A municipal energy utility looks after solar arrays on schools, depots and low ground frames. Dust, pollen and bird droppings cut their yield, and washing them by pole keeps people on wet roofs for days. It needs a portable solar panel cleaning robot. Two people carry it onto an array and connect a hose; it then drives over the module glass and scrubs it wet while one person watches.

The arrays differ in width and have no rails. The utility buys by open tender, and weighs price together with ten years of spares. Its own fitters must be able to change wear parts on site with hand tools.

The maker is a small sheet-metal and machine shop with one welder. Dedicated tooling may cost 25,000 euros in all.

| Need | Target or limit |
|---|---|
| Volume | 200 a year |
| Price | at most 14,000 euros, with battery |
| Van shelf | 1,400 × 1,100 × 400 mm |
| Mass | at most 50 kg with battery |
| Handling | may hang from one handhold, be dragged by it with 300 N, or be set down on its side |
| Cleaned strip | at least 700 mm |
| Travel | at least 20 m/min |
| Surface | wet glass up to 15°, gaps up to 30 mm, steps up to 10 mm |
| Array edge | stops from full speed with its running gear still on the glass |
| Power | 24 V battery, 260 W in work, 3 h a charge |
| Water | G1/2 hose, up to 8 bar, 50 N drag from any side |
| Protection | IP65; latching emergency stop |

---

**What the array does to the robot**

1. **Loads.** At 50 kg the weight is 490 N. A 15° slope pulls back with 127 N and the hose with 50 N, so climbing takes 177 N. One handhold must bear 490 N. Laid on its side, the robot puts about 245 N on one brush unit.

**Staying on wet glass**

2. **A free crawler on two tracks.** A frame guided by the module edges would steer itself, but it fits only one array width. Four wheels are cheaper, but each would press and scrub with 122 N. Two 110 mm belts over eight road rollers bring that to about 61 N a roller, along 296 mm of glass.

3. **Rollers in sprung pairs.** With rigid rollers, one side could stand on a single roller at a step, with 245 N. Each pair therefore rocks ±15°, which moves a roller by 43 × sin 15° = 11 mm. The belt climbs from the outer roller to the end wheel at 52°, so its tension lifts that roller: 0.79 × 43 − 0.39 × 16 = 28 N mm per newton. A torsion spring of 6.2 N m balances this at about 220 N of tension.

4. **Track drives.** The wheel's pitch radius is 30.2 mm, so 7 N m rated gives 231 N a track. The rollers stand 62 and 148 mm from the middle, 105 on average, so turning on the spot at a friction of 1 takes 490 × 0.105 = 51 N m, or 135 N a track at the 380 mm gauge. Half the climbing pull and half of about 52 N of brush drag bring this to 250 N, which the motor's short peak of 14 N m covers with 463 N. Straight climbing needs only 115 N. A straight gearmotor needs 171 mm of a 120 mm half-width, so I use right-angle units with spring brakes. A bearing on a stub in the side plate carries the wheel's outer end and relieves the gearbox shaft.

**Scrubbing up to the edge**

5. **Two brushes.** With one brush, a second scrub needs a second pass. A brush at each end does both in one. Each has eight 100 mm segments, 190 mm across, so fitters replace only worn ones.

6. **Floating brush units.** Each unit pivots on the chassis, lifts 10° (47 mm) over frames and sinks 2° (9 mm) onto two M6 depth screws. The bristles therefore press with about the unit's weight at most. For the front unit, the heavier at an estimated 7.5 kg, and an assumed friction of 0.4, that asks for 74 × 0.4 × 0.086 = 2.5 N m; the motor gives 2.8. That is too close on two guesses; if tests show more, the depth screws must take some of the weight.

7. **Motor inside the beam.** A 148 mm motor on the end of each brush, at opposite corners, makes the robot 2 × (439 + 148) = 1,174 mm wide, too wide for the shelf. I lay it in the 60 × 40 channel that carries the brush and drive through a 1:1 toothed belt. The width is then 990 mm.

**A dry box that hangs from one hand**

8. **Folded box.** A moulded shell 621 mm long would use up the tooling money. Tub and lid are 2 mm 5052 sheet with welded corners, and the rim bites 2 mm into 6 mm foam.

9. **Battery upright, through the lid.** Lying flat, it takes at least 170 mm of the box's length instead of 84, and needs an opening of more than 170 × 210 mm in the lid. Upright, it lifts out through one of 90 × 176.

10. **Handles tied to the track frames.** A 2 mm wall alone would flex under a handle. Behind each foot a 20 × 8 rib runs down the wall and is screwed to the track frame. The 10 mm rod sees 245 N × 40.4 mm / 92 mm³ = 108 MPa at its foot; 304 yields at 205.

**Hose, edge and stop**

11. **Central swivel.** The hose enters through a rotary union at the middle, so turning doesn't wind it up. At 350 mm its 50 N tips with 17.5 N m; on the level a 45 kg robot with its weight in the middle resists with 441 × 0.105 = 46 N m at the roller pairs' pivots, fore and aft. On a 15° slope it is less, and still to be worked out. A valve feeds four fan nozzles under the front beam, aimed at the foot of the brush.

12. **Edge sensors.** Four ultrasonic sensors look down, 127 mm beyond the outer rollers and in line with the belts' outer edges. At 0.38 m/s that is 0.33 s. A 30 mm gap passes in 0.08 s, so the controller ignores shorter drops. Braking at 2 m/s² takes 36 mm, with the ignored drop 30 + 36 = 66. Sensors 45 mm further in would see the edge 82 mm ahead at a 45° approach, and at 30° only 127 − 45 / tan 30° = 49. That far out, the cheek's screws fill the outrigger's end, so each sensor's plate reaches inward and is screwed on 23 mm from the sensor.

13. **Sight.** A stereo camera looks ahead, with a wiper. The front brush's top runs back towards it, so a hood covers the middle of the front brush. Its two straps share a hand's 200 N: 100 × 193 / 162 = 119 MPa at the upper screw, of 5052's 193. One strap alone would see 238, so they must be thicker.

14. **Stop.** One contact of the button opens the motor relays and the other drops the drivers' enable line; either one lets the brakes fall in.

**Making 200 a year**

- Laser and brake: box, brackets and arms in 5052; track plates in 6061; cheeks and hood in 304. Bends keep to simple radii and need no press tools.
- Extrusion, 6063: four dies, for outrigger, bogie carrier, roller and wheel. The teeth come with the section, and drive and idler wheels share a die. Beam and brush core are stock sections.
- Turning, 303: axles, stubs and pins.
- Powder printing, PA12: hatch, antenna cover and camera head, one of each a robot.
- Moulding, ASA: only the belt case's two halves, 400 of each a year, with 3 mm walls and 1° draft.
- Bought: gearmotors, drivers, belts, bearings, seals, brush segments, battery, camera, computer, sensors, swivel, valve and plugs. Standard sizes keep spares open to tender.

**Putting it together and keeping it running**

1. Fit nuts, glands, ribs and handles to the tub.
2. Build each track frame on the bench, its springs parked on 4 mm rods. Set it on two pilot pins and screw it on from outside.
3. Fit gearmotors, wheels, belts and side plates. Tension the tracks and draw the rods.
4. Fit drivers, battery tray, valve and shelf, and wire them. Leads to the lid have loops, so it can lie beside the tub.
5. Fit the lid, then pin on the brush units. Their leads end in sealed plugs, and the camera's plug fits no brush socket.

The side plate's round ends pass the brush mounts, so a track is changed with the brushes on. For segments, two core screws and the end arm's four come out, and the arm draws off with its bearing.

**Check against the brief**

The model that follows still lacks the safety line asked for below and the thicker hood straps; it can't be released until both are in.

- Size: met, 1,265 × 990 × 350 mm.
- Mass: 45 kg estimated, perhaps 47; to be weighed.
- One handhold: rod 108 MPa of 205, and 150 × 55.2 / 92 = 90 when dragged outward; wall, rib, welds and a lengthwise drag to be tested.
- On its side: to be tested. An end arm yields at an estimated 460 N, so a drop on a corner can bend it. That stays open: it needs thicker sheet, or the utility's consent, which isn't in yet. The belt case lands too, and its strength is to be worked out.
- Strip: met, 800 mm.
- Travel: met, 120 rpm × 190 mm = 22.8 m/min.
- Slope: missed on roofs until the safety line is worked out. Torque is met, for turns on the slope only with the motors' short peak. Grip is to be tested: at 45 kg it needs a friction of 0.39, or about (114 + 50 + 50) / (426 − 126) = 0.71 if the bristles carry both brush units and drag on the glass. If the belts slip, the brakes can't keep 45 kg from sliding off a roof, so there it must work on a safety line from a locking reel, anchored above the array, that winds in the slack before a brush catches it. The line's eye must turn about the middle as the hose does; reel, line, eye and anchor are to be sized for the jerk, and rigging them takes time on each roof.
- Gaps and steps: to be tested; roller travel is 11 mm.
- Edge: to be tested. The sensors see it 127 mm ahead, at a slant too; the ignored drop and the braking take 66, which leaves 61. A gap crossed at 30° is 60 mm long; ignoring it leaves 31, or 0.08 s for sensors and brakes to respond. If they need more, the sensors must move out.
- Run time: 25.2 V × 36 Ah / 260 W = 3.5 h; the draw is to be measured. A 15° climb takes 52 × 2.6 + 229 × 0.38 = 222 W at the shafts alone; if the mean passes 260 W, the brushes must turn slower.
- Water: G1/2 met; valve and swivel are rated at 10 bar, elbows and hose still need a rating. Hose drag to be tested.
- IP65: to be tested.
- Emergency stop: met, latching, with two contacts.
- Price, tooling and ten years of spares: not costed, nor are the one welder's hours for 200 a year worked out. Folded sheet, shared extrusions, printed covers and a single pair of moulds serve them.

design.py (build123d, millimetres) builds the pieces and their assembly, and ends with product, the parts list, where each made piece names the folder of its shop programs. Part 1 of 4:

FILE: design.py
"""Twin-brush solar panel cleaning robot on two rubber tracks.

X is forward, Y left, Z up. A size ending in _U is a distance out from the centre plane.
A brush unit has its own frame: X along its arms from the mount pivot, Y along the brush, Z up from its centre line.
"""
import math
from collections import defaultdict
from contextlib import contextmanager
from itertools import pairwise

from build123d import *


BOTH = (-1, 1)
PX, NX, PY, NY, PZ, NZ = (1, 0, 0), (-1, 0, 0), (0, 1, 0), (0, -1, 0), (0, 0, 1), (0, 0, -1)
ON_BASE = (Align.CENTER, Align.CENTER, Align.MIN)

# Standard fasteners, by thread size
PITCH = {3: 0.5, 4: 0.7, 5: 0.8, 6: 1, 8: 1.25, 10: 1.5}
CLEAR = {3: 3.4, 4: 4.5, 5: 5.5, 6: 6.6, 8: 9, 10: 11}
FLATS = {3: 5.5, 4: 7, 5: 8, 6: 10, 8: 13, 10: 16, 12: 18, 16: 19}  # M16: a gland and its nut
CAP_HEAD = {4: (7, 3), 5: (8.5, 4), 6: (10, 5)}  # head, key
BUTTON_HEAD = {3: (5.7, 2), 4: (7.6, 2.5), 5: (9.5, 3), 8: (14, 5)}
HEX_HEAD = {4: 2.8, 8: 5.3}
WASHER = {3: (3.2, 7, 0.5), 4: (4.3, 9, 0.8), 6: (6.4, 12, 1.6), 8: (8.4, 16, 1.6), 10: (10.5, 20, 2)}  # bore, outside, thickness
CLINCH = {4: (5.4, 7.9), 5: (6.4, 8.7)}  # hole, body
BLIND_LENGTH, BLIND_THREAD = 11, 8.5  # of a clinch nut with a closed end, which lets no water in
INSERT_HOLE = 6  # for a heat-set insert M5
STANDOFF = {3: 4.2, 4: 7.1}
SINK_M5 = 11.2  # ISO 10642
G_HALF = 20.955  # G1/2, ISO 228
TAPPING_PILOT, TAPPING_DEPTH = 2.2, 9
B688, B6902 = (8, 16, 5), (15, 28, 7)  # bore, outside, width
SHAFT_SEAL = (18, 28, 5)
CIRCLIP, CIRCLIP_GROOVE = 1.2, (29.4, 1.3)  # DIN 472, 28 x 1.2
CONNECTOR = 12  # how far a unit's socket stands out with the lead's plug in it
GROMMETS = {4: (8, 2), 7: (11, 3), 16: (20, 2), 17: (21, 3)}  # bore: cut-out, wall
M12_HOLE, M16_HOLE = 12.2, 16.2
GLAND_BORE, GLAND_LENGTH, GLAND_SEAL = 11, 25, 9  # with its slit seal out, a gland passes a lead's M8 plug
PANEL_HOLE = 22.3  # IEC 60947 cut-out for 22 mm operators

# Box
SHEET = 2
BRACKET = 3
PLATE = 4
CORNER_GAP = 0.5
EDGE_BREAK, HOOD_BREAK = 0.3, 0.2  # on the cut edges of the long plates, and of the hood
DRAFT = 1
TUB_X, TUB_U, TUB_FLOOR = 308, 122, 50  # floor height
WALL_U = TUB_U - SHEET
LID_PLAY = 0.5
LID_X, LID_U = TUB_X + LID_PLAY + SHEET, TUB_U + LID_PLAY + SHEET
LID_TOP, LID_HEM, LID_UNDER = 238, 198, 238 - SHEET
SEAL_TAPE, SEAL_BITE = (10, 6), 2  # the foam in the lid, and how deep the tub's rim presses into it
TUB_RIM = LID_UNDER - SEAL_TAPE[1] + SEAL_BITE
NOSE_X, NOSE_ANGLE = 265, 25
LID_SCREWS = [(x, 207) for x in (-197, 0, 197)]
SOCKETS = {"rear brush": (-258, -1, 182), "head": (278, -1, 172), "front brush": (278, 1, 172)}  # x, side, z
SOCKET_IN, SOCKET_OUT, PLUG_LENGTH = 18, 10, 58
BRUSH_COUPLING, HEAD_COUPLING = 20, 18  # threads of the two kinds of plug, so that neither goes on the other's socket
BOND_SCREW, ANCHOR_SCREW = (-189, 184), (-133, 184)
VENT_Z_REAR, DRAIN_X = 110, 230
HANDLE_X, HANDLE_SPAN, HANDLE_Z, HANDLE_ROD, HANDLE_BEND = -20, 140, 188, 10, 14
HANDLE_STUB, HANDLE_LEG, HANDLE_RISE, HANDLE_TAP, GRIP_SLIT = 23, 60, 67, 12, 1
FOOT, FOOT_SIZE, FOOT_TOP, HANDLE_FOOT_SCREW = 6, (20, 28), 9, 12
# Behind each foot a rib runs up the wall. It is screwed to the track frame, so that one handle bears the whole robot.
RIB, RIB_Z, RIB_SCREWS = 8, (62, 226), (75, 147)

# Tracks
TRACK_U, TRACK_WIDTH, TRACK_BACK, TRACK_TREAD = 190, 110, 5.5, 1.2
AXLE_X, AXLE_Z = 209, 120
HTD5 = dict(pitch=5, line=0.572, tooth=1.49, groove=1.6, sunk=0.57, tip=0.5)  # HTD 5M, ISO 13050
WHEEL_TEETH, ROLLER_TEETH, PULLEY_TEETH = 38, 26, 24
WHEEL_R = WHEEL_TEETH * HTD5["pitch"] / math.tau - HTD5["line"]
ROLLER_R = ROLLER_TEETH * HTD5["pitch"] / math.tau - HTD5["line"]
PULLEY_R = PULLEY_TEETH * HTD5["pitch"] / math.tau - HTD5["line"]
GUIDE_WIDTH, GUIDE_GROOVE, GUIDE_DEPTH = 6, 7, 3.6
WHEEL_HOLE, ROLLER_HOLE, IDLER_HOLE, IDLER_LENGTH = 12, 12, 21, 90
SEAT_RELIEF, LEAD_IN, RING_PRESS = 22, 0.5, 0.012  # the ring that turns is tight (m5 on a shaft), the other slides
ROLLER_PRESS, WHEEL_PRESS = 0.012, 0.022  # in aluminium, still tight at 78 C; the bearings have C3 play for it
END_FLOAT = 0.3  # at each of a pair of bearings, so that no nut or shoulder loads their balls
INNER_U, SIDE_U = TUB_U + PLATE, 254
SPAN = SIDE_U - INNER_U
SIDE_BOTTOM, SIDE_TOP = 70, 160
END_ARC_X, END_ARC_R, END_GAP = 170, 80, 1  # the side plate's round ends pass the cheeks, so that a track is changed with the brushes on
FRAME_SCREWS = [(k * x, z) for k in BOTH for x, z in ((165, 70), (150, 147), (241, 80), (241, 147))]
PILOT_X, PILOT_Z, PILOT_D, PILOT_LENGTH, GLAND_ROOM = 190, 70, 5, 8, 24
VENTS = [-84 + 35 * k for k in range(6)] + [157]
VENT_WIDTH, VENT_LENGTH, VENT_Z = 11, 60, 123
RING_R, RING_SLOT, RING_ARC = 25, 7, 22
TAKE_UP, LET_BACK = 4, 20  # how far the idler goes forward, and how far back to free the track's guide rib
SLACK = 10  # the side plate goes on with the idler so far back; the track is slack there, even with both bogies at their stops
WINDOWS, WINDOW_Z, WINDOW_SIZE = (-70, 0, 70), 108, (56, 48)
CUT_PLAY = 0.4  # of a laser-cut hole or slot on what goes through it
SIDE_PORTS = [(122, 135), (136, 94)]
PORT_BOSS, CARRIER_WEB = 12, 5
YOKE_BACK, YOKE_U, YOKE_HEIGHT, YOKE_SHEET, AXLE_FLAT, TENSION_SCREW = 160, 47, 40, 6, 6, 45
ROLLER_SPACER, IDLER_SPACER = (8.2, 10.5, 3), (15.2, 19, 1.5)  # bore, outside, length
SPIGOT, STUB_SPIGOT, SHOULDER = 10, 12, 19
BOGIE_X, BOGIE_Z, ROLLER_OFF, BOGIE_SWING = 105, 42, 43, 15
ROLLER_Z = TRACK_BACK + ROLLER_R
BOGIE_GAP, AXLE_D, AXLE_THREAD = 116, 10, 13
CARRIER_HALF, CARRIER_UNDER, CARRIER_TOP, CARRIER_PORT = 16, 57, 69, 10
CARRIER_Z = (CARRIER_UNDER + CARRIER_TOP) / 2
LUG_LENGTH, LUG_R, BUSH_D, BUSH_FLANGE, BUSH_LENGTH = 112, 10, 12, 1.5, 17
# Both bogies stay level up to a pull of 350 N a track.
SPRING_WIRE, SPRING_R, SPRING_PITCH, SPRING_COILS, SPRING_LEGS, SPRING_PRELOAD = 4.5, 11, 5, 12, (28, 52), 78
SPRING_ROOM, SPRING_HOLE, SPRING_SLEEVE = 68, 6, (10.2, 16, 67)
BAR_AT, BAR_D, BAR_PRESS = (26, 3), 8, 0.025  # from the bogie's pivot
SKIRT_X, SKIRT_HEM, SKIRT_HOLES = 178, 35, (147, 163)
# A 4 mm rod, pushed through the skirt and the carrier's horn, parks the spring's long leg 2 degrees below level with 130 N.
# Bogie and track are then fitted or stripped without load; tensioning the track lifts the leg, and the rod comes free.
PARK_HOLE, HORN_R, HORN_SLOT = 4.5, 4.5, 12
GEAR_PILOT, GEAR_CIRCLE, GEAR_SHAFT, GEAR_KEY, GEAR_SHAFT_LENGTH = 40, 52, 14, 5, 30  # 60 mm gearbox face
O_RING, O_RING_GROOVE, GEAR_FLANGE = (60, 1.5), (2, 1.15), (68, 6)  # bore, cord; width, depth; diameter, thickness. It rings the four screws too
GEAR_PILOT_LENGTH, GEAR_HUB, KEY_LENGTH, KEYWAY_TO = 5, 5, 25, 9.3  # DIN 6885 keyway
GEAR_DEPTH, MOTOR_U, MOTOR_END = 92, 58, -40
MOTOR_SOCKETS = {"motor": (41, 12), "feedback": (75, 9)}  # from the centre plane, diameter

# Brush mounts
RIGGER_X, RIGGER_Z, RIGGER_SIZE, RIGGER_WALL = 275, 112, (50, 80), 3
RIGGER_PORTS = [(i * 19, k * 34) for i in BOTH for k in BOTH]
RIGGER_U = SIDE_U + PLATE
EDGE_SENSOR_U, EDGE_LEAD_Z, SENSOR_D, SENSOR_LENGTH = TRACK_U + TRACK_WIDTH / 2, 136, 18, 32  # in line with the belt's outer edge
SENSOR_PLATE, SENSOR_EDGE, SENSOR_SCREW_IN = (50, 43), 12, 23  # from the sensor out to the plate's edge, and in to its screws, which clear the cheek's
SENSOR_SCREWS, SENSOR_Z = [x for x, z in RIGGER_PORTS if z < 0], RIGGER_Z - RIGGER_SIZE[1] / 2 - BRACKET
CHEEK, ARM_GAP, ARM_BUSH_FLANGE, ARM_PLAY = 10, 2, 1, 1
CHEEK_U = RIGGER_U + CHEEK
ARM_U = CHEEK_U + ARM_GAP
PIVOT_X, PIVOT_D, PIVOT_HEAD, PIVOT_FLATS = 268, 10, 16, 14
GUIDE_AT = (36, 12)  # from the pivot
# A brush unit floats, and rides up over a step. It is drawn with its bristles just on the glass: its weight bends them
# by 9 mm, until its two depth screws land on the cheeks' ledges. One turn of the screws gives 4 mm more.
UNIT_RISE, MOUNT_LIFT, MOUNT_SINK, MOUNT_SLOT = 12, 10, 2, 20  # lift, sink and slot in degrees
DEPTH_X, DEPTH_SCREW, LEDGE_Z, FINGER_TOP = 64, 40, -39, -9
ARM_X, ARM_FLANGE = (-12, 118), 22
BLOCK_X, BLOCK_WIDTH, BLOCK_CABLE = 84, 15, 18
BLOCK_SCREWS = [(x, z) for x in (92, 110) for z in (-13, 13)]

# Brush units
BEAM_X, BEAM_HEIGHT, BEAM_WALL, BEAM_U = (120, 160), 60, 3, 433
BEAM_MID, BEAM_TOP, BEAM_IN = sum(BEAM_X) / 2, BEAM_HEIGHT / 2, BEAM_HEIGHT / 2 - BEAM_WALL
END_U = BEAM_U + BRACKET
BEAM_PLAY = 0.3  # on each flange, for what goes into or over the stock channel
TAB_WIDTH, TAB_U, TAB_SCREWS = 36, 387, (419, 397)
END_FLANGE, END_FLANGE_X, END_FLANGE_ROOT = 15, 280, 14  # width, end, and radius at the tab
BRUSH_X, BRUSH_D, SEGMENT, SEGMENTS = 269, 190, 100, 8
DROOP = math.degrees(math.atan2(UNIT_RISE, BRUSH_X) + math.asin((RIGGER_Z - BRUSH_D / 2) / math.hypot(UNIT_RISE, BRUSH_X)))
# The stubs slide into the core, greased, and two screws hold each. With these and the four tab screws out,
# the end arm draws off with its stub, bearing and seal left together, and the segments slide off the bare core.
CORE, CORE_WALL, CORE_CORNER, CORE_U, CORE_BORE, CORE_SEAT = 30, 3, 3.5, 416, 26, 46
CORE_SCREW_U, BRUSH_WASHER = 409, (56, 6)  # diameter and thickness
STUB_PLUG, STUB_PLAY, STUB_COLLAR, STUB_D = 45, 0.05, 1.5, 29
HOUSING_D, HOUSING_LENGTH, HOUSING_SCREW, HOUSING_HOLE, HOUSING_PILOT, HOUSING_FLOOR = 48, 17, 19, 22, 27, 2.5
MOTOR_X, MOTOR_D, MOTOR_LENGTH, MOTOR_PILOT, MOTOR_CIRCLE, MOTOR_SLIDE = 134, 42, 148, 25, 35, 2
MOTOR_PLUG = (15, 30)  # M12 power connector
SHAFT_D, SHAFT_FLAT, MOTOR_SHAFT, MOTOR_FLAT, PULLEY_U, PULLEY_LENGTH, BELT_WIDTH, SET_SCREW_U = 10, 4, 30, 24, 470, 30, 15, 445
CASE_X, CASE_LENGTH, CASE_HEIGHT, CASE_WALL = (MOTOR_X + BRUSH_X) / 2, 197, 72, 3
CASE_GASKET, CASE_SEAM, CASE_DEPTH, CASE_OPENING, CASE_SCREW_SEAT = 1.4, 19, 56, 48, 4
CASE_FOAM = 2  # squeezed to CASE_GASKET
CASE_FLOOR, CASE_LIP, CASE_SCREWS = CASE_GASKET + CASE_WALL, 3, (-27.5, 0, 27.5)
LOOP_X, LOOP_U, LOOP_SPAN, LOOP_HEIGHT, LOOP_ROD, LOOP_BEND, LOOP_TAIL = 131, 243, 122, 46, 8, 12, 8.5
HOOD_WIDTH, HOOD_SHEET, STRAP_U, STRAP_WIDTH, STRAP_SHEET = 300, 1.5, 134, 32, 6
STRAP_SCREWS = (-18, 12)  # heights on the beam's web
HOOD_UNDER, HOOD_X, HOOD_FRONT, HOOD_BACK = 104.5, (213, 310), (39, 59), (55, 50)  # a slope's angle and length
HOOD_SCREWS = (255, 32)  # along the top, down the front
PIPE_AT, PIPE_D, PIPE_WALL, PIPE_U, NOZZLES, NOZZLE_DIP = (148, -45), 16, 3.5, 345, (-300, -100, 100, 300), 30
CLIPS, CLIP_WALL, CLIP_SCREW = (70, -170), 1.5, 10
HOLDER_U, HOLDER_X, HOLDER_SIZE, HOLDER_SCREW = 215, 122, (38, 15, 28), 130

# On the lid
HATCH_X, HATCH_SIZE, HATCH_OPENING, HATCH_WALL = 152, (114, 200), (90, 176), 2.5
HATCH_SILL, HATCH_LIP, HATCH_TOP, HATCH_SQUEEZED, HATCH_LEDGE = 15, 28, 45, 2, 3
HATCH_GASKET, BATTERY_PAD, PAD_U, PRINT_PLAY = 3, 6, 66, 0.5
HOOKS, HOOK_WIDTH, HOOK_Z, HOOK_ROOM, HOOK_RAMP = (-25, 25), 20, 24, 5, (2, 1.2)
CATCH_U, CATCH_D, CATCH_TOP, CATCH_SCREW, CATCH_THREAD = 110, 14, 31, 25, 8  # the captive screw that draws the cap down
MAIN_AT, MAIN_DEPTH = (64, 55), 28  # on top, behind the hatch
STOP_DOWN, STOP_U, STOP_DEPTH = 20, 94, 44  # on the free left corner of the nose, with room for a palm all round
HATCH_SCREWS = [(i * 51, k * 60) for i in BOTH for k in BOTH]
RADOME_X, RADOME_D, RADOME_HEIGHT, RADOME_CIRCLE = -188, 128, 11, 104
BRIDGE_TOP, BRIDGE_LEG_U, BRIDGE_FOOT_U, BRIDGE_WIDTH = 262, 90, 116, 70
BRIDGE_SCREWS = [(i * 20, k * 106) for i in BOTH for k in BOTH]
SWIVEL_CIRCLE, SWIVEL_FLANGE, SWIVEL_BODY, SWIVEL_TOP, ELBOW_AXIS, ELBOW_NOSE, ELBOW_TURN = 49, 5, 58, 30, 13, 24, 45
INLET_Z = BRIDGE_TOP + SWIVEL_BODY + SWIVEL_TOP
VALVE_X, VALVE_Z, VALVE_LENGTH, VALVE_AXIS, VALVE_HEIGHT, VALVE_LEAD = 188, 182, 56, 18, 60, (246, 170)
VALVE_SCREWS, VALVE_EAR = [(k * 25, -12) for k in BOTH], 3
HEAD_X, HEAD_U, HEAD_Z, HEAD_WALL = (338, 418), 48, (208, 285), 3
HEAD_SCREWS = [(x, k * 41) for x in (346, 410) for k in BOTH]
NOSE_START, NOSE_SCREWS, NOSE_SCREW_U = 7, (14, 28), 37  # down the nose
FACE_PLATE, FACE_Z = (2, 84, 62), 249.5
LENS_D, LENS_U, LENS_Z, CAMERA_X, CAMERA_UNDER = 16, 30, 266, (381, 409), 254
CAMERA_SCREWS, CAMERA_EAR = [(370, k * 20) for k in BOTH], (264, 267)
POD_X, POD_U, POD_Z = (357, 415), 35, (166, HEAD_Z[0] - BRACKET)
POD_SCREWS = [(x, k * 29) for x in (363, 409) for k in BOTH]
POD_ENTRY, CAMERA_LEAD, SERVO_LEAD = (386, 184), (386, 5), (372, -12)
HEAD_CLIP = (10, 268)  # on the back of the housing; it keeps the head lead off the stop button
WIPER_Z, WIPER_X, WIPER_PARK, WIPER_SHEET, SERVO_SCREWS, BLADE = 181, 427.5, 30, 0.6, (-19, 11), (52, 100)
WIPER_KNEE, WIPER_BEND, WIPER_PRELOAD = 14, 3, 3  # the arm is a leaf spring, which presses the blade on with 1.3 N

# Inside the box
SHELF_X, SHELF_U, SHELF_NECK, SHELF_Z, SHELF_TAB = (-225, 296), 107, (255, 101), 156, 20
SHELF_SCREWS = [(x, 169) for x in (-140, 0, 140)]
SHELF_FRONT_SCREWS = [(k * 37, 178) for k in BOTH]
BOARD, BOARD_Z = 1.6, SHELF_Z + 10
POWER_X, POWER_SIZE, CONTROL_X, CONTROL_SIZE, BOARD_INSET = 3, (90, 140), -120, (100, 140), 5
POWER_PLUGS = {"battery": (33, 0), "right brush": (33, -50), "right track": (33, -26), "left track": (33, 26), "left brush": (33, 50),
               "logic": (-37, 4), "stop": (-37, 27), "main": (-37, -27)}
CONTROL_PLUGS = {"supply": (42, 8), "bus": (42, -12), "valve": (42, 42), "computer": (42, -50), "bond": (-44, 0), "battery": (42, 27),
                 "front left": (15, 60), "front right": (15, -60), "rear left": (-42, 50), "rear right": (-42, -50)}
COMPUTER_X, COMPUTER_SIZE = 252, (88, 90, 28)
COMPUTER_SCREWS = [(i * 12, k * 51) for i in BOTH for k in BOTH]
COMPUTER_SOCKETS = {"head": ((26, -45, 6), NY, 10), "control": ((-36, -45, 18), NY, 9), "antenna": ((-36, -30, 28), PZ, 7)}  # place, way, diameter
DRIVER_X, DRIVER_SIZE, DRIVER_STUD, TRACK_DRIVER_U, BRUSH_DRIVER_U = 42, (74, 46, 24), 43, 41, 88
DRIVERS = [k * u for u in (TRACK_DRIVER_U, BRUSH_DRIVER_U) for k in BOTH]
DRIVER_SOCKETS = {"motor": (-30, 12), "feedback": (-15, 9), "bus in": (0, 6), "bus out": (12, 6), "supply": (30, 10)}  # x, diameter
RISER_NOTCH = 6
DROP_X, DROP_SLOT, BUS_DROP, SENSE_RISER, SENSOR_RISER, BRUSH_RISER_U = 72, (130, 16), (-56, -12), (-56, 8.5), (-105, 98), 80
BATTERY_SIZE, TRAY_Z, TRAY_U, TRAY_SIDE = (84, 170, 210), TUB_FLOOR + 14, 104, 40
TRAY_SCREWS = [(i * 28, k * 96) for i in BOTH for k in BOTH]
DOCK_SIZE, DOCK_SCREW, DOCK_NOSE, DOCK_LEAD_IN, DOCK_TAIL = (30, 20), 20, 21, 3, 10


# ---------------------------------------------------------------- shared features

def polar(r, degrees, centre=(0, 0)):
    return (centre[0] + r * math.cos(math.radians(degrees)), centre[1] + r * math.sin(math.radians(degrees)))


def four_on(circle, centre=(0, 0)):
    return [polar(circle / 2, 45 + 90 * k, centre) for k in range(4)]


def corners(size, inset, x=0):
    return [(x + i * (size[0] / 2 - inset), k * (size[1] / 2 - inset)) for i in BOTH for k in BOTH]


def on_nose(down):
    """x, z of the lid's outer face, so far down its nose."""
    return polar(down, -NOSE_ANGLE, (NOSE_X, LID_TOP))


def nose_z(x):
    return LID_TOP - (x - NOSE_X) * math.tan(math.radians(NOSE_ANGLE))


NOSE_UP = (math.sin(math.radians(NOSE_ANGLE)), 0, math.cos(math.radians(NOSE_ANGLE)))
NOSE_POINTS = [Vector(x, k * NOSE_SCREW_U, z) for x, z in map(on_nose, NOSE_SCREWS) for k in BOTH]
STOP_AT = Vector(on_nose(STOP_DOWN)[0], STOP_U, on_nose(STOP_DOWN)[1])


def under_lid(depth, rear, front):
    """The line that lies so deep under the lid's outer face, from front to rear."""
    knee = NOSE_X - depth * math.tan(math.radians(NOSE_ANGLE / 2))
    return [(front, nose_z(front) - depth / NOSE_UP[2]), (knee, LID_TOP - depth), (rear, LID_TOP - depth)]


def outline(*points):
    """A polygon; a third number rounds that corner."""
    with BuildSketch() as sketch:
        Polygon(*[p[:2] for p in points], align=None)
        for x, y, radius in (p for p in points if len(p) > 2):
            fillet(sketch.vertices().sort_by_distance((x, y, 0))[0], radius)
    return sketch.sketch


def mirrored(*half):
    """The points of an outline that is symmetric about x = 0."""
    return [*half, *[(-p[0], *p[1:]) for p in reversed(half)]]


def folded(path, thickness, radius=None):
    """Section of a folded sheet that lies to the left of path."""
    radius = radius or thickness
    ways = [(Vector(b) - Vector(a)).normalized() for a, b in pairwise(path)]
    right, left = [], []
    for point, a, b in zip(path, ways[:1] + ways, ways + ways[-1:]):
        other = Vector(point) + Vector(-a.Y - b.Y, a.X + b.X) * (thickness / (1 + a.dot(b)))
        turn = a.cross(b).Z
        radii = [(), ()] if abs(turn) < 1e-9 else [(radius + thickness * (turn > 0),), (radius + thickness * (turn < 0),)]
        right.append((*point, *radii[0]))
        left.append((other.X, other.Y, *radii[1]))
    return outline(*right, *reversed(left))


def prism(plane, section, start, end, mode=Mode.ADD):
    with BuildSketch(plane.offset(start)) as sketch:
        add(section)
    extrude(sketch.sketch, amount=end - start, dir=plane.z_dir, mode=mode)


def drafted(section, start, end, draft=DRAFT, mode=Mode.ADD):
    """A prism along Z that narrows from start to end. The section is symmetric about X."""
    with BuildSketch(Plane((0, 0, start), x_dir=PX, z_dir=PZ if end > start else NZ)) as sketch:
        add(section)
    extrude(sketch.sketch, amount=abs(end - start), taper=draft, mode=mode)


def turn(profile):
    """Revolves (radius, z) about Z."""
    with BuildSketch(Plane.XZ) as sketch:
        add(outline(*profile))
    revolve(sketch.sketch, Axis.Z)


def block(x, y, z, mode=Mode.ADD):
    with Locations((sum(x) / 2, sum(y) / 2, sum(z) / 2)):
        Box(abs(x[1] - x[0]), abs(y[1] - y[0]), abs(z[1] - z[0]), mode=mode)


def about(size, centre=0):
    return (centre - size / 2, centre + size / 2)


def boss(d, length, along, *points, mode=Mode.ADD):
    with Locations(*[Plane(p, z_dir=along) for p in points]):
        Cylinder(d / 2, length, align=ON_BASE, mode=mode)


def hole(d, depth, along, *points):
    boss(d, depth, along, *points, mode=Mode.SUBTRACT)


def connector(d, along, point, length=CONNECTOR):
    """A unit's keyed socket, drawn with the lead's latching plug in it"""
    with Locations(Plane(point, z_dir=along)):
        Cylinder(d / 2, 0.4 * length, align=ON_BASE)
        Cylinder(d / 2 - 0.8, length, align=ON_BASE)
        with Locations((d / 2 - 1.1, 0)):
            Box(2, d / 5, 0.8 * length, align=ON_BASE)


def cut_round(d, *points):
    with Locations(*points):
        Circle(d / 2, mode=Mode.SUBTRACT)


def hexagon(flats, start, end, mode=Mode.ADD):
    with BuildSketch() as sketch:
        RegularPolygon(flats / 2, 6, major_radius=False)
    prism(Plane.XY, sketch.sketch, start, end, mode)


def tapped(at, along, size, depth, pitch=None):
    pitch = pitch or PITCH[size]
    return dict(at=at, along=along, tap=size, pitch=pitch, tap_depth=depth, d=round(size - pitch, 2), depth=depth + 3 * pitch)


def drilled(at, along, d, depth, **finish):
    return dict(at=at, along=along, d=d, depth=depth, **finish)


def sunk(at, along, depth):
    return drilled(at, along, CLEAR[5], depth, countersink=SINK_M5)


def drill(holes):
    for h in holes:
        hole(h.get("ream", h["d"]), h["depth"], h["along"], h["at"])
        with Locations(Plane(h["at"], z_dir=h["along"]).offset(h["depth"])):
            Cone(h["d"] / 2, 0, 0.3 * h["d"], align=ON_BASE, mode=Mode.SUBTRACT)
        if "tap" in h:
            hole(h["tap"], h["tap_depth"], h["along"], h["at"])
        if "countersink" in h:
            with Locations(Plane(h["at"], z_dir=h["along"])):
                Cone(h["countersink"] / 2, 0, h["countersink"] / 2, align=ON_BASE, mode=Mode.SUBTRACT)


def end_ports(ports, length):
    """M5 threads in both ends of an extrusion that lies along Z."""
    return [tapped((x, y, k * length / 2), (0, 0, -k), 5, 16) for x, y in ports for k in BOTH]


# ---------------------------------------------------------------- box

SIDE_SCREWS = [(k * x, z) for k in BOTH for x, z in SIDE_PORTS]
CARRIER_SCREWS = [(k * BOGIE_X + i * CARRIER_PORT, CARRIER_Z) for k in BOTH for i in BOTH]
RIGGER_SCREWS = [(k * RIGGER_X + x, RIGGER_Z + z) for k in BOTH for x, z in RIGGER_PORTS]
GEAR_SCREWS = four_on(GEAR_CIRCLE, (-AXLE_X, AXLE_Z))
EDGE_LEADS = [(k * RIGGER_X, EDGE_LEAD_Z) for k in BOTH]
PILOTS = [(k * PILOT_X, PILOT_Z) for k in BOTH]
VALVE_NUTS = [(VALVE_X + x, VALVE_Z + z) for x, z in VALVE_SCREWS]
SENSOR_RISERS = [(SENSOR_RISER[0], k * SENSOR_RISER[1]) for k in BOTH]
SHELF_LEADS = {4: [BUS_DROP, SENSE_RISER, *SENSOR_RISERS], 16: [(SOCKETS["front brush"][0], BRUSH_RISER_U + 3)]}
HEAD_LEADS = {7: SERVO_LEAD, 17: CAMERA_LEAD}
HANDLE_ENDS = [(HANDLE_X + k * HANDLE_SPAN / 2, HANDLE_Z) for k in BOTH]
FOOT_SCREWS = [(x, z - HANDLE_FOOT_SCREW) for x, z in HANDLE_ENDS]
RIB_FIXINGS = [(x, z) for x, _ in HANDLE_ENDS for z in RIB_SCREWS]
DRIVER_STUDS = [(DRIVER_X + i * DRIVER_STUD, y) for y in DRIVERS for i in BOTH]
SHELF_POSTS = [*corners(POWER_SIZE, BOARD_INSET, POWER_X), *corners(CONTROL_SIZE, BOARD_INSET, CONTROL_X), *[(COMPUTER_X + x, y) for x, y in COMPUTER_SCREWS]]


def make_tub():
    bend, depth = 2 * SHEET, LID_TOP - TUB_RIM
    foot, front_rim = TUB_FLOOR + bend + 1, under_lid(depth, 0, TUB_X - SHEET / 2)[0][1]
    with BuildPart() as tub:
        for plane, half, reach in ((Plane.YZ, TUB_U, TUB_X - bend), (Plane.XZ, TUB_X, TUB_U - bend)):
            prism(plane, folded([(-half, front_rim - 1), (-half, TUB_FLOOR), (half, TUB_FLOOR), (half, front_rim - 1)], SHEET), -reach, reach)
        side = outline((-TUB_X, foot), (TUB_X, foot), *under_lid(depth, -TUB_X, TUB_X))  # the rim follows the lid
        for s, rim in zip(BOTH, (TUB_RIM, front_rim)):  # corner seams and bend reliefs are welded shut and dressed; the beads are not drawn
            prism(Plane.XZ, side, s * WALL_U, s * TUB_U)
            block((s * (TUB_X - SHEET), s * TUB_X), about(2 * (WALL_U - CORNER_GAP)), (foot, rim))
        both_walls = [(CLEAR[5], GEAR_SCREWS + HANDLE_ENDS + FOOT_SCREWS + RIB_FIXINGS), (GEAR_PILOT + CUT_PLAY, [(-AXLE_X, AXLE_Z)]), (CLINCH[5][0], FRAME_SCREWS), (PILOT_D, PILOTS),
                      (CLINCH[4][0], LID_SCREWS), (CLEAR[4], SHELF_SCREWS), (M16_HOLE, EDGE_LEADS)]
        for d, points in both_walls:
            hole(d, 2 * TUB_U, PY, *[(x, -TUB_U, z) for x, z in points])
        for x, s, z in SOCKETS.values():
            hole(PANEL_HOLE, SHEET, (0, s, 0), (x, s * WALL_U, z))
        hole(CLEAR[4], SHEET, NY, *[(x, -WALL_U, z) for x, z in (BOND_SCREW, ANCHOR_SCREW)])
        hole(CLEAR[4], SHEET, NX, *[(TUB_X, y, z) for y, z in SHELF_FRONT_SCREWS])
        hole(CLINCH[4][0], SHEET, PY, *[(x, WALL_U, z) for x, z in VALVE_NUTS])  # valve
        hole(M16_HOLE, SHEET, PY, (VALVE_LEAD[0], WALL_U, VALVE_LEAD[1]))
        hole(M12_HOLE, SHEET, PX, (-TUB_X, 0, VENT_Z_REAR))
        hole(M12_HOLE, SHEET, PZ, (DRAIN_X, 0, TUB_FLOOR))
        hole(3, SHEET, PZ, *[(x, y, TUB_FLOOR) for x, y in DRIVER_STUDS])
        hole(STANDOFF[4], SHEET, PZ, *[(HATCH_X + x, y, TUB_FLOOR) for x, y in TRAY_SCREWS])
    return tub.part


def make_lid():
    bend = 2 * SHEET
    skirt_top = LID_TOP - bend - 1
    with BuildPart() as lid:
        top = folded([(LID_X, LID_HEM), (LID_X, nose_z(LID_X)), (NOSE_X, LID_TOP), (-LID_X, LID_TOP), (-LID_X, LID_HEM)], SHEET)
        prism(Plane.XZ, top, bend - LID_U, LID_U - bend)
        prism(Plane.YZ, folded([(LID_U, LID_HEM), (LID_U, LID_TOP), (-LID_U, LID_TOP), (-LID_U, LID_HEM)], SHEET), bend - LID_X, NOSE_X - bend)
        skirt = outline((-LID_X, LID_HEM), (LID_X, LID_HEM), (LID_X, nose_z(LID_X) - 1), (on_nose(4 / NOSE_UP[0])[0], skirt_top), (-LID_X, skirt_top))
        close = LID_U - SHEET - CORNER_GAP  # corner seams and bend reliefs are welded shut and dressed; the beads are not drawn
        nose = folded([on_nose((LID_X - NOSE_X) / NOSE_UP[2] - bend), on_nose(bend + 2)], SHEET)
        prism(Plane.XZ, nose, -close, close)
        block((-LID_X, SHEET - LID_X), about(2 * close), (LID_HEM, skirt_top))
        block((LID_X - SHEET, LID_X), about(2 * close), (LID_HEM, nose_z(LID_X) - bend))
        for s in BOTH:
            prism(Plane.XZ, skirt, s * (LID_U - SHEET), s * LID_U)
        hole(CLEAR[4], 2 * LID_U, PY, *[(x, -LID_U, z) for x, z in LID_SCREWS])
        with BuildSketch(Plane.XY.offset(LID_UNDER)):
            with Locations((HATCH_X, 0)):
                RectangleRounded(*HATCH_OPENING, 3)
            with Locations(*[(HATCH_X + x, y) for x, y in HATCH_SCREWS], *four_on(RADOME_CIRCLE, (RADOME_X, 0))):
                Circle(CLEAR[3] / 2)
            with Locations(*BRIDGE_SCREWS):
                Circle(CLINCH[5][0] / 2)
            with Locations((RADOME_X, 0)):
                Circle(GROMMETS[4][0] / 2)
            with Locations(MAIN_AT):
                Circle(PANEL_HOLE / 2)
        extrude(amount=SHEET, mode=Mode.SUBTRACT)
        hole(CLINCH[5][0], SHEET, -Vector(NOSE_UP), *NOSE_POINTS)
        hole(PANEL_HOLE, SHEET, -Vector(NOSE_UP), STOP_AT)
    return lid.part


def make_shelf():
    with BuildPart() as shelf:
        with BuildSketch(Plane.XY.offset(SHELF_Z)):
            edge = [(SHELF_X[1], SHELF_NECK[1], 6), (*SHELF_NECK, 6), (SHELF_NECK[0] - 10, SHELF_U, 6), (SHELF_X[0], SHELF_U, 6)]  # it lifts out past the sockets
            add(outline(*edge, *[(x, -y, r) for x, y, r in reversed(edge)]))
            with Locations((HATCH_X, 0)):
                RectangleRounded(BATTERY_SIZE[0] + 2, BATTERY_SIZE[1] + 2, 3, mode=Mode.SUBTRACT)
            with Locations((DROP_X, 0)):
                SlotOverall(*DROP_SLOT, rotation=90, mode=Mode.SUBTRACT)
            cut_round(STANDOFF[3], *SHELF_POSTS)
            for size, points in SHELF_LEADS.items():
                cut_round(GROMMETS[size][0], *points)
            with Locations(*[(x, math.copysign(SHELF_U, y)) for x, y in SENSOR_RISERS]):  # these leads slide out sideways with their grommets
                Rectangle(RISER_NOTCH, 2 * (SHELF_U - SENSOR_RISER[1]), mode=Mode.SUBTRACT)
        extrude(amount=SHEET)
        for x, z in SHELF_SCREWS:
            for s in BOTH:
                tab = [(s * SHELF_U, SHELF_Z), (s * WALL_U, SHELF_Z), (s * WALL_U, z + 9)]
                prism(Plane.YZ, folded(tab[::s], SHEET), *about(SHELF_TAB, x))
            hole(CLINCH[4][0], 2 * WALL_U, PY, (x, -WALL_U, z))
        wall = TUB_X - SHEET
        for y, z in SHELF_FRONT_SCREWS:
            prism(Plane.XZ, folded([(SHELF_X[1], SHELF_Z), (wall, SHELF_Z), (wall, z + 9)], SHEET), *about(SHELF_TAB, -y))
            hole(CLINCH[4][0], SHEET, NX, (wall, y, z))
    return shelf.part


def make_battery_tray():
    half = BATTERY_SIZE[0] / 2 + 1 + SHEET
    with BuildPart() as tray:
        prism(Plane.XZ, folded([(-half, TRAY_SIDE), (-half, 0), (half, 0), (half, TRAY_SIDE)], SHEET), -TRAY_U, TRAY_U)
        with BuildSketch():
            RectangleRounded(DOCK_SIZE[0] + 1, DOCK_SIZE[1] + 1, 1)
            with Locations(*TRAY_SCREWS):
                Circle(CLEAR[4] / 2)
            with Locations((0, DOCK_SCREW), (0, -DOCK_SCREW)):
                Circle(CLINCH[4][0] / 2)
        extrude(amount=SHEET, mode=Mode.SUBTRACT)
    return tray.part


HANDLE_TIP = polar(HANDLE_LEG, HANDLE_RISE, (HANDLE_STUB, 0))
HANDLE_PATH = mirrored((HANDLE_SPAN / 2, 0, 0), (HANDLE_SPAN / 2, HANDLE_STUB, 0), (HANDLE_SPAN / 2, *HANDLE_TIP))
HANDLE_HOLES = [tapped(end, PY, 5, HANDLE_TAP) for end in (HANDLE_PATH[0], HANDLE_PATH[-1])]
RIB_HOLES = [sunk((0, RIB, HANDLE_Z), NY, RIB + 1), *[tapped((0, 0, z), PY, 5, RIB + 2) for z in (*RIB_SCREWS, HANDLE_Z - HANDLE_FOOT_SCREW)]]
LOOP_PATH = mirrored((LOOP_SPAN / 2, 0, -LOOP_TAIL), (LOOP_SPAN / 2, 0, LOOP_HEIGHT))


def bent_rod(path, d, radius):
    with BuildLine() as line:
        FilletPolyline(*path, radius=radius)
    with BuildSketch(Plane(path[0], z_dir=Vector(path[1]) - Vector(path[0]))) as section:
        Circle(d / 2)
    sweep(section.sketch, line.wire())


def make_carry_handle():
    with BuildPart() as handle:
        bent_rod(HANDLE_PATH, HANDLE_ROD, HANDLE_BEND)
        drill(HANDLE_HOLES)
    return handle.part


def make_handle_foot():
    """The rod passes through it and is TIG welded all round; the 2 mm fillet clears the head of the screw below."""
    with BuildPart() as foot:
        with BuildSketch():
            with Locations((0, FOOT_TOP - FOOT_SIZE[1] / 2)):
                RectangleRounded(*FOOT_SIZE, 3)
            cut_round(HANDLE_ROD + CUT_PLAY / 2, (0, 0))
            cut_round(CLEAR[5], (0, -HANDLE_FOOT_SCREW))
        extrude(amount=FOOT)
    return foot.part


def make_handle_rib():
    with BuildPart() as rib:
        block(about(FOOT_SIZE[0]), (0, RIB), RIB_Z)
        drill(RIB_HOLES)
    return rib.part


def circuit_board(size):
    with BuildPart() as board:
        with BuildSketch():
            Rectangle(*size)
            cut_round(3.2, *corners(size, BOARD_INSET))
        extrude(amount=BOARD)
    return board.part


def make_power_board():
    return circuit_board(POWER_SIZE)


def make_control_board():
    return circuit_board(CONTROL_SIZE)


# ---------------------------------------------------------------- on the lid

def hatch_outline(grow):
    with BuildSketch() as sketch:
        RectangleRounded(HATCH_SIZE[0] + 2 * grow, HATCH_SIZE[1] + 2 * grow, max(4 + grow, 1))
    return sketch.sketch


CAP_U = HATCH_SIZE[1] / 2 - HATCH_WALL  # inner face
LIP_U = CAP_U - HOOK_ROOM  # outer face
CAP_RIM = HATCH_SILL + HATCH_SQUEEZED


def lip_outline(grow):
    with BuildSketch() as sketch:
        RectangleRounded(HATCH_SIZE[0] + 2 * (grow - HATCH_WALL - PRINT_PLAY), 2 * (LIP_U + grow), 1)
    return sketch.sketch


def make_hatch_frame():
    side, near, far = HATCH_SIZE[0] / 2 + HATCH_LEDGE, -HATCH_SIZE[1] / 2 - HATCH_LEDGE, CATCH_U + CATCH_D / 2 + 1
    with BuildPart() as frame:
        prism(Plane.XY, hatch_outline(0), 0, HATCH_SILL - HATCH_LEDGE)
        prism(Plane.XY, outline(*mirrored((side, near, 7), (side, far, 3))), HATCH_SILL - HATCH_LEDGE, HATCH_SILL)
        prism(Plane.XY, lip_outline(0), HATCH_SILL, HATCH_LIP)  # an unbroken dam behind the gasket
        prism(Plane.XY, lip_outline(-HATCH_WALL), HATCH_SILL, HATCH_LIP, Mode.SUBTRACT)
        for x in HOOKS:  # noses for the cap's hooks
            block(about(HOOK_WIDTH, x), (PRINT_PLAY - CAP_U, -LIP_U), (HOOK_Z, HATCH_LIP))
        block(about(CATCH_D), (CAP_U, CATCH_U), (0, HATCH_SILL))
        boss(CATCH_D, CAP_RIM, PZ, (0, CATCH_U))  # the cap stops on it
        hole(INSERT_HOLE, CAP_RIM - 4, NZ, (0, CATCH_U, CAP_RIM))
        with BuildSketch():
            RectangleRounded(*HATCH_OPENING, 3)
        extrude(amount=HATCH_SILL, mode=Mode.SUBTRACT)
        hole(TAPPING_PILOT, TAPPING_DEPTH, PZ, *HATCH_SCREWS)
    return frame.part


def make_hatch_gasket():
    with BuildPart() as gasket:
        prism(Plane.XY, hatch_outline(HATCH_LEDGE - PRINT_PLAY), 0, HATCH_GASKET)
        prism(Plane.XY, lip_outline(0.1), 0, HATCH_GASKET, Mode.SUBTRACT)
    return gasket.part


def make_hatch_cap():
    tip, (run, rise) = -LIP_U - PRINT_PLAY, HOOK_RAMP
    hook = outline((-CAP_U, HOOK_Z - 5), (tip, HOOK_Z - 4), (tip, HOOK_Z - rise), (tip - run, HOOK_Z), (-CAP_U, HOOK_Z))
    with BuildPart() as cap:
        prism(Plane.XY, hatch_outline(0), CAP_RIM, HATCH_TOP)
        fillet(cap.edges().group_by(Axis.Z)[-1], 1.5)
        prism(Plane.XY, hatch_outline(-HATCH_WALL), CAP_RIM, HATCH_TOP - HATCH_WALL, Mode.SUBTRACT)
        for x in HOOKS:  # their ramps draw this end onto the gasket
            prism(Plane.YZ, hook, *about(HOOK_WIDTH, x))
        block(about(CATCH_D), (CAP_U, CATCH_U), (CAP_RIM, CATCH_TOP))  # lug for the thumb screw
        boss(CATCH_D, CATCH_TOP - CAP_RIM, PZ, (0, CATCH_U, CAP_RIM))
        hole(INSERT_HOLE, CATCH_TOP, PZ, (0, CATCH_U))
    return cap.part


def make_battery_pad():
    with BuildPart() as pad:
        with BuildSketch():
            RectangleRounded(40, 14, 3)
        extrude(amount=BATTERY_PAD)
    return pad.part


def make_antenna_cover():  # hollow over the antenna
    r = RADOME_D / 2
    with BuildPart() as cover:
        turn([(43, 0), (r, 0), (r, 6, 2), (r - 3, 6), (r - 3, RADOME_HEIGHT, 3), (0, RADOME_HEIGHT), (0, 8), (43, 8)])
        hole(TAPPING_PILOT, TAPPING_DEPTH, PZ, *four_on(RADOME_CIRCLE))
    return cover.part


def make_swivel_bridge():
    foot, top = BRACKET, BRIDGE_TOP - LID_TOP
    with BuildPart() as bridge:
        prism(Plane.YZ, folded(mirrored((BRIDGE_FOOT_U, foot), (BRIDGE_LEG_U, foot), (BRIDGE_LEG_U, top)), BRACKET), *about(BRIDGE_WIDTH))
        hole(CLEAR[5], foot, PZ, *BRIDGE_SCREWS)
        hole(CLINCH[4][0], top, PZ, *four_on(SWIVEL_CIRCLE))
        hole(24, top, PZ, (0, 0, 0))
    return bridge.part


def make_head_bracket():
    with BuildPart() as bracket:
        path = [on_nose(NOSE_START), on_nose((LID_TOP - POD_Z[1]) / NOSE_UP[0]), (HEAD_X[1], POD_Z[1])]
        prism(Plane.XZ, folded(path, BRACKET), -HEAD_U, HEAD_U)
        hole(CLEAR[5], BRACKET, NOSE_UP, *NOSE_POINTS)
        for d, points in ((CLEAR[3], HEAD_SCREWS + POD_SCREWS), *[(GROMMETS[size][0], [point]) for size, point in HEAD_LEADS.items()]):
            hole(d, BRACKET, PZ, *[(x, y, POD_Z[1]) for x, y in points])
    return bracket.part


def make_camera_housing():
    (rear, front), (bottom, top) = HEAD_X, HEAD_Z
    with BuildPart() as housing:
        block(HEAD_X, about(2 * HEAD_U), HEAD_Z)
        fillet(housing.edges().filter_by(Axis.Z) + housing.edges().group_by(Axis.Z)[-1], 4)
        block((rear + HEAD_WALL, front - HEAD_WALL - FACE_PLATE[0]), about(2 * (HEAD_U - HEAD_WALL)), (bottom, top - HEAD_WALL), Mode.SUBTRACT)
        boss(10, 14, PZ, *[(x, y, bottom) for x, y in HEAD_SCREWS])
        boss(8, top - HEAD_WALL - CAMERA_EAR[1], PZ, *[(x, y, CAMERA_EAR[1]) for x, y in CAMERA_SCREWS])
        hole(TAPPING_PILOT, TAPPING_DEPTH, PZ, *[(x, y, bottom) for x, y in HEAD_SCREWS], *[(x, y, CAMERA_EAR[1]) for x, y in CAMERA_SCREWS])
        clip_screw = (rear, HEAD_CLIP[0], HEAD_CLIP[1] - CLIP_SCREW)
        boss(8, TAPPING_DEPTH + 2, PX, clip_screw)
        hole(TAPPING_PILOT, TAPPING_DEPTH, PX, clip_screw)
        block((front - FACE_PLATE[0], front), about(FACE_PLATE[1] + 2 * PRINT_PLAY), about(FACE_PLATE[2] + 2 * PRINT_PLAY, FACE_Z), Mode.SUBTRACT)
        hole(LENS_D + 2 * PRINT_PLAY, 6, NX, *[(front, k * LENS_U, LENS_Z) for k in BOTH])
    return housing.part


def make_face_plate():
    with BuildPart() as plate:
        with BuildSketch():
            RectangleRounded(*FACE_PLATE[1:], 1.5)
            cut_round(LENS_D + 2 * PRINT_PLAY, *[(k * LENS_U, LENS_Z - FACE_Z) for k in BOTH])
        extrude(amount=FACE_PLATE[0])
    return plate.part


def make_wiper_pod():
    (rear, front), (bottom, top) = POD_X, POD_Z
    with BuildPart() as pod:
        block(POD_X, about(2 * POD_U), POD_Z)
        fillet(pod.edges().filter_by(Axis.Z), 3)
        block((rear + HEAD_WALL, front - HEAD_WALL), about(2 * (POD_U - HEAD_WALL)), (bottom + HEAD_WALL, top), Mode.SUBTRACT)
        boss(8, top - bottom, PZ, *[(x, y, bottom) for x, y in POD_SCREWS])
        hole(TAPPING_PILOT, TAPPING_DEPTH, NZ, *[(x, y, top) for x, y in POD_SCREWS])
        hole(9, HEAD_WALL, NX, (front, 0, WIPER_Z))
        hole(4, HEAD_WALL, PZ, (rear + 10, 0, bottom))  # drain
        hole(CLEAR[3], HEAD_WALL, NX, *[(front, y, WIPER_Z) for y in SERVO_SCREWS])
        hole(M16_HOLE + CUT_PLAY / 2, HEAD_WALL, NY, (POD_ENTRY[0], POD_U, POD_ENTRY[1]))
    return pod.part

BLADE_MID = sum(BLADE) / 2
WIPER_TIP = polar(BLADE_MID + 5 - WIPER_KNEE, -WIPER_BEND, (WIPER_KNEE, 0))


def wiper_leaf():
    with BuildPart(mode=Mode.PRIVATE) as leaf:
        prism(Plane.YZ, folded([(-9, 0), (WIPER_KNEE, 0), WIPER_TIP], WIPER_SHEET, 5), -9, 9)
        with BuildSketch(Plane.XY.offset(1)):
            add(outline(*mirrored((5.5, 0), (5.5, WIPER_KNEE + 3), (2, BLADE_MID - 7), (2, BLADE[1]))))
            Circle(8)
        extrude(amount=-10, mode=Mode.INTERSECT)
    return leaf.part


def make_wiper_arm():
    with BuildPart() as arm:
        add(wiper_leaf())
        with BuildSketch():  # fits the two flats of the servo's output
            Circle(3.1)
            Rectangle(4.8, 7, mode=Mode.INTERSECT)
        extrude(amount=WIPER_SHEET, mode=Mode.SUBTRACT)
    return arm.part


# ---------------------------------------------------------------- tracks

def inner_holes(side):
    """Countersunk on the tub's side; the cones centre carriers and outriggers."""
    return [sunk((x, z, PLATE * (side > 0)), (0, 0, -side), PLATE + 1) for x, z in SIDE_SCREWS + CARRIER_SCREWS + RIGGER_SCREWS]


def idler_slot(back):
    with Locations((AXLE_X + (TAKE_UP - back) / 2, AXLE_Z)):
        SlotCenterToCenter(TAKE_UP + back, SPIGOT + CUT_PLAY, mode=Mode.SUBTRACT)


def inner_plate(side):
    (rear, front), (bottom, top) = about(RIGGER_SIZE[0], RIGGER_X), about(RIGGER_SIZE[1], RIGGER_Z)
    with BuildPart() as plate:
        with BuildSketch():
            add(outline(*mirrored((rear - 20, CARRIER_UNDER - 3, 10), (rear, bottom, 3), (front, bottom, 3), (front, top, 3), (rear + 2, top, 3), (rear - 2, SHELF_Z, 3))))
            with Locations(*[(x, WINDOW_Z) for x in WINDOWS]):
                RectangleRounded(*WINDOW_SIZE, 10, mode=Mode.SUBTRACT)
            idler_slot(LET_BACK)
            cut_round(GEAR_PILOT + CUT_PLAY, (-AXLE_X, AXLE_Z))
            cut_round(CLEAR[5], *FRAME_SCREWS, *RIB_FIXINGS, *GEAR_SCREWS)
            cut_round(GLAND_ROOM, *EDGE_LEADS)
            cut_round(PILOT_D + CUT_PLAY / 2, PILOTS[0])
            with Locations(PILOTS[1]):
                SlotCenterToCenter(2, PILOT_D + CUT_PLAY / 2, mode=Mode.SUBTRACT)
        extrude(amount=PLATE)
        drill(inner_holes(side))
    return plate.part


def make_inner_plate():  # the right one
    return inner_plate(-1)


def make_left_inner_plate():
    return inner_plate(1)


def make_side_plate():
    with BuildPart() as plate:
        with BuildSketch() as blank:
            with Locations((0, RIGGER_Z)):
                SlotCenterToCenter(2 * END_ARC_X, 2 * (END_ARC_R - END_GAP))
            with Locations((0, (SIDE_BOTTOM + SIDE_TOP) / 2)):
                Rectangle(2 * RIGGER_X, SIDE_TOP - SIDE_BOTTOM, mode=Mode.INTERSECT)
            fillet(blank.vertices().group_by(Axis.Y)[0] + blank.vertices().group_by(Axis.Y)[-1], 3)
            with Locations(*[(x, VENT_Z) for x in VENTS]):
                SlotOverall(VENT_LENGTH, VENT_WIDTH, rotation=90, mode=Mode.SUBTRACT)
            for x in (-AXLE_X, AXLE_X):
                for k in range(6):
                    SlotArc(Edge.make_three_point_arc(*[polar(RING_R, 30 + 60 * k + i * RING_ARC / 2, (x, AXLE_Z)) for i in (-1, 0, 1)]), RING_SLOT, mode=Mode.SUBTRACT)
            idler_slot(SLACK)
            cut_round(STUB_SPIGOT + CUT_PLAY, (-AXLE_X, AXLE_Z))
            cut_round(CLEAR[5], *SIDE_SCREWS)
        extrude(amount=PLATE)
    return plate.part


def make_skirt():
    arch = [(57, SKIRT_HEM, 2), (53, 49, 6), (22, 51, 8), (12, 55, 6)]
    with BuildPart() as skirt:
        with BuildSketch():
            arches = [(BOGIE_X + x, *rest) for x, *rest in mirrored(*arch)]
            add(outline(*mirrored((SKIRT_X, SIDE_BOTTOM - 0.6, 1), (SKIRT_X - 4, SKIRT_HEM, 3), *arches)))
            cut_round(CLEAR[5], *CARRIER_SCREWS)
            cut_round(PARK_HOLE, *[(k * x, CARRIER_Z) for k in BOTH for x in SKIRT_HOLES])
        extrude(amount=PLATE)
    return skirt.part


UPPER_PORTS = [(x - BOGIE_X, z - BOGIE_Z) for x, z in SIDE_PORTS]
LEDGE_UNDER, LEDGE_TOP = CARRIER_UNDER - BOGIE_Z, CARRIER_TOP - BOGIE_Z
PARK_AT = (SKIRT_HOLES[0] - BOGIE_X, CARRIER_Z - BOGIE_Z)


def carrier_section():
    """Lug, ledge, horn and upright web in one, so that the side plate carries the bogie's outer end."""
    (x0, z0), (x1, z1), (x2, z2) = *UPPER_PORTS, PARK_AT
    r, knee, web = PORT_BOSS / 2, AXLE_Z - BOGIE_Z - 8, CARRIER_HALF - CARRIER_WEB
    with BuildSketch() as sketch:
        add(outline((4, 0), (4, LEDGE_UNDER, 2), (CARRIER_HALF, LEDGE_UNDER), (CARRIER_HALF, z2, 2), (x2, z2), (x2, z2 + HORN_R), (CARRIER_HALF, z2 + HORN_R, 2),
                    (CARRIER_HALF, z1 - r, 3), (x1 + r, z1 - r, 3), (x1 + r, z1 + r, 3), (CARRIER_HALF, z1 + r, 3),
                    (CARRIER_HALF, knee, 3), (x0 + r, knee, 2), (x0 + r, z0 + r, 3), (web, z0 + r, 3), (web, LEDGE_TOP, 3),
                    (-CARRIER_HALF, LEDGE_TOP, 1.5), (-CARRIER_HALF, LEDGE_UNDER), (-4, LEDGE_UNDER, 2), (-4, 0)))
        Circle(LUG_R)
        with Locations(PARK_AT):
            Circle(HORN_R)
        cut_round(BUSH_D - 1, (0, 0))
        cut_round(PARK_HOLE, PARK_AT)
    return sketch.sketch


# The spring's first leg stands up through the ledge, and its second lies on the bar and reaches on through a slot in the horn.
SPRING_LEAVE = math.degrees(math.atan2(BAR_AT[1], BAR_AT[0]) - math.acos((SPRING_R + (SPRING_WIRE + BAR_D) / 2) / math.hypot(*BAR_AT)))
SPRING_WRAP = 360 * SPRING_COILS + 180 + SPRING_LEAVE
SPRING_LENGTH = SPRING_PITCH * SPRING_WRAP / 360
SPRING_ROOTS = [Vector(-SPRING_R, 0, -SPRING_LENGTH / 2), Vector(*polar(SPRING_R, SPRING_LEAVE), SPRING_LENGTH / 2)]
SPRING_WAYS = [Vector(PY), Vector(polar(1, SPRING_LEAVE + 90))]
SPRING_LEVERS = (SPRING_LEGS[0], (Vector(BAR_AT) - SPRING_ROOTS[1]).dot(SPRING_WAYS[1]))
SPRING_SEATS = [root + way * lever for root, way, lever in zip(SPRING_ROOTS, SPRING_WAYS, SPRING_LEVERS)]
LEG_HOLE = ((SPRING_HOLE - SPRING_WIRE) / 2 - SPRING_R, LEDGE_TOP, -SPRING_LENGTH / 2)  # the leg bears on its side
HORN_SLOT_END = (CARRIER_HALF + 0.5 + HORN_SLOT / 2, round(SPRING_LENGTH / 2))  # centre of its round end

CARRIER_HOLES = [*end_ports([(k * CARRIER_PORT, CARRIER_Z - BOGIE_Z) for k in BOTH] + UPPER_PORTS, SPAN),
                 *[drilled((0, 0, k * LUG_LENGTH / 2), (0, 0, -k), BUSH_D - 0.2, (LUG_LENGTH - SPRING_ROOM) / 2 + 2, ream=BUSH_D) for k in BOTH],
                 tapped((CARRIER_HALF - CARRIER_WEB, AXLE_Z - BOGIE_Z, 0), PX, 8, PORT_BOSS + 3),
                 drilled(LEG_HOLE, NY, SPRING_HOLE, LEDGE_TOP - LEDGE_UNDER + 1)]


def make_bogie_carrier():
    with BuildPart() as carrier:
        prism(Plane.XY, carrier_section(), *about(SPAN))
        for z in (about(SPRING_ROOM), *[(k * LUG_LENGTH / 2, k * SPAN / 2) for k in BOTH]):  # room for the spring, and for the bogie plates, which stop against the ledge
            block(about(2 * CARRIER_HALF), (-LUG_R, LEDGE_UNDER), z, Mode.SUBTRACT)
        with BuildSketch(Plane.XZ.offset(-LEDGE_UNDER)):
            SlotCenterPoint((PARK_AT[0], HORN_SLOT_END[1]), HORN_SLOT_END, HORN_SLOT)
        extrude(amount=LEDGE_UNDER - LEDGE_TOP - 1, mode=Mode.SUBTRACT)
        drill(CARRIER_HOLES)
    return carrier.part


def make_bogie_spring():
    with BuildPart() as spring:
        coil = Edge.make_helix(SPRING_PITCH, SPRING_LENGTH, SPRING_R, center=(0, 0, -SPRING_LENGTH / 2)).rotate(Axis.Z, 180)
        with BuildSketch(Plane(SPRING_ROOTS[0], z_dir=SPRING_WAYS[0])):
            Circle(SPRING_WIRE / 2)
        sweep(path=coil, is_frenet=True)
        for end, way, leg in zip(spring.faces().filter_by(GeomType.PLANE).sort_by(Axis.Z), SPRING_WAYS, SPRING_LEGS):
            extrude(end, amount=leg, dir=way)
    return spring.part


ROLLERS = [(k * ROLLER_OFF, ROLLER_Z - BOGIE_Z) for k in BOTH]
BAR_HOLES = [drilled((*BAR_AT, PLATE), NZ, 5.8, PLATE + 2, ream=6)]


def make_bogie_plate():
    swing = math.radians(BOGIE_SWING)
    top = LEDGE_UNDER * math.cos(swing) - CARRIER_HALF * math.sin(swing)
    foot = ROLLERS[0][1] - 9
    with BuildPart() as plate:
        with BuildSketch():
            add(outline(*mirrored((23, top, 4), (ROLLER_OFF + 7, 2, 8), (ROLLER_OFF + 10, foot, 8), (ROLLER_OFF - 11, foot, 8), (18, -13, 10))))
            cut_round(6.2, (0, 0), *ROLLERS)
        extrude(amount=PLATE)
        drill(BAR_HOLES)
    return plate.part


def both_ends(half):
    """A turned profile that is alike at both ends."""
    return [*[(r, -z) for r, z in reversed(half)], *half]


def chamfered(d, z, way, size=LEAD_IN):
    """The lead-in at the end z of a diameter; way is +1 at an upper end."""
    return [(d / 2, z - way * size), (d / 2 - size, z)][::way]


ROLLER_FLOOR = TRACK_WIDTH / 2 - B688[2] - END_FLOAT
BEARING_STOP = ROLLER_FLOOR - 0.5  # the shoulders stand clear of the inner rings
BOGIE_AXLE = both_ends([*chamfered(AXLE_D - 0.04, BEARING_STOP, 1, 0.3), (B688[0] / 2, BEARING_STOP), *chamfered(B688[0], BOGIE_GAP / 2, 1, 0.2),
                        (3, BOGIE_GAP / 2), *chamfered(6, BOGIE_GAP / 2 + AXLE_THREAD, 1, 0.8)])
BAR_SPIGOTS = (6 + BAR_PRESS, 5.8)  # pressed into the inner bogie plate, free in the outer
SPRING_BAR = [*chamfered(BAR_SPIGOTS[0], -BOGIE_GAP / 2 - PLATE, -1), (BAR_SPIGOTS[0] / 2, -BOGIE_GAP / 2), *chamfered(BAR_D, -BOGIE_GAP / 2, -1, 0.3),
              *chamfered(BAR_D, BOGIE_GAP / 2 - 0.2, 1, 0.3), (BAR_SPIGOTS[1] / 2, BOGIE_GAP / 2 - 0.2), *chamfered(BAR_SPIGOTS[1], BOGIE_GAP / 2 + PLATE, 1)]


def shaft(profile):
    turn([(0, profile[0][1]), *profile, (0, profile[-1][1])])


def make_bogie_axle():
    with BuildPart() as axle:
        shaft(BOGIE_AXLE)
    return axle.part


def make_spring_bar():
    with BuildPart() as bar:
        shaft(SPRING_BAR)
    return bar.part


def toothed(r, teeth, form):
    with BuildSketch() as sketch:
        Circle(r)
        with PolarLocations(r - form["sunk"], teeth):
            Circle(form["groove"], mode=Mode.SUBTRACT)
        fillet(sketch.vertices(), form["tip"])
    return sketch.sketch


def spoked(r, teeth, hub, rim):
    with BuildSketch() as voids:
        Circle(rim)
        Circle(hub, mode=Mode.SUBTRACT)
        with PolarLocations(0, 3, angular_range=180):
            Rectangle(2 * r, 2.5, mode=Mode.SUBTRACT)
        fillet(voids.vertices(), 1)
    with BuildSketch() as sketch:
        add(toothed(r, teeth, HTD5))
        add(voids.sketch, mode=Mode.SUBTRACT)
    return sketch.sketch


def roller_section():
    with BuildSketch() as sketch:
        add(spoked(ROLLER_R, ROLLER_TEETH, 10.3, 14))
        cut_round(ROLLER_HOLE, (0, 0))
    return sketch.sketch


def wheel_section():
    with BuildSketch() as sketch:
        add(spoked(WHEEL_R, WHEEL_TEETH, 17, 23.5))
        cut_round(WHEEL_HOLE, (0, 0))
    return sketch.sketch


def seat(bearing, z, relief=None, tight=0):
    """A bearing seat from its mouth at z down, as (radius, z)."""
    r, floor = (bearing[1] - tight) / 2, z - bearing[2]
    return [(r + LEAD_IN, z), (r, z - LEAD_IN), (r, floor)] + ([(relief / 2, floor), (relief / 2, floor - 1.5)] if relief else [])


def recess(profile, way=1):
    with BuildSketch(Plane.XZ) as sketch:
        add(outline(*[(r, way * z) for r, z in [(0, profile[0][1]), *profile, (0, profile[-1][1])]]))
    revolve(sketch.sketch, Axis.Z, mode=Mode.SUBTRACT)
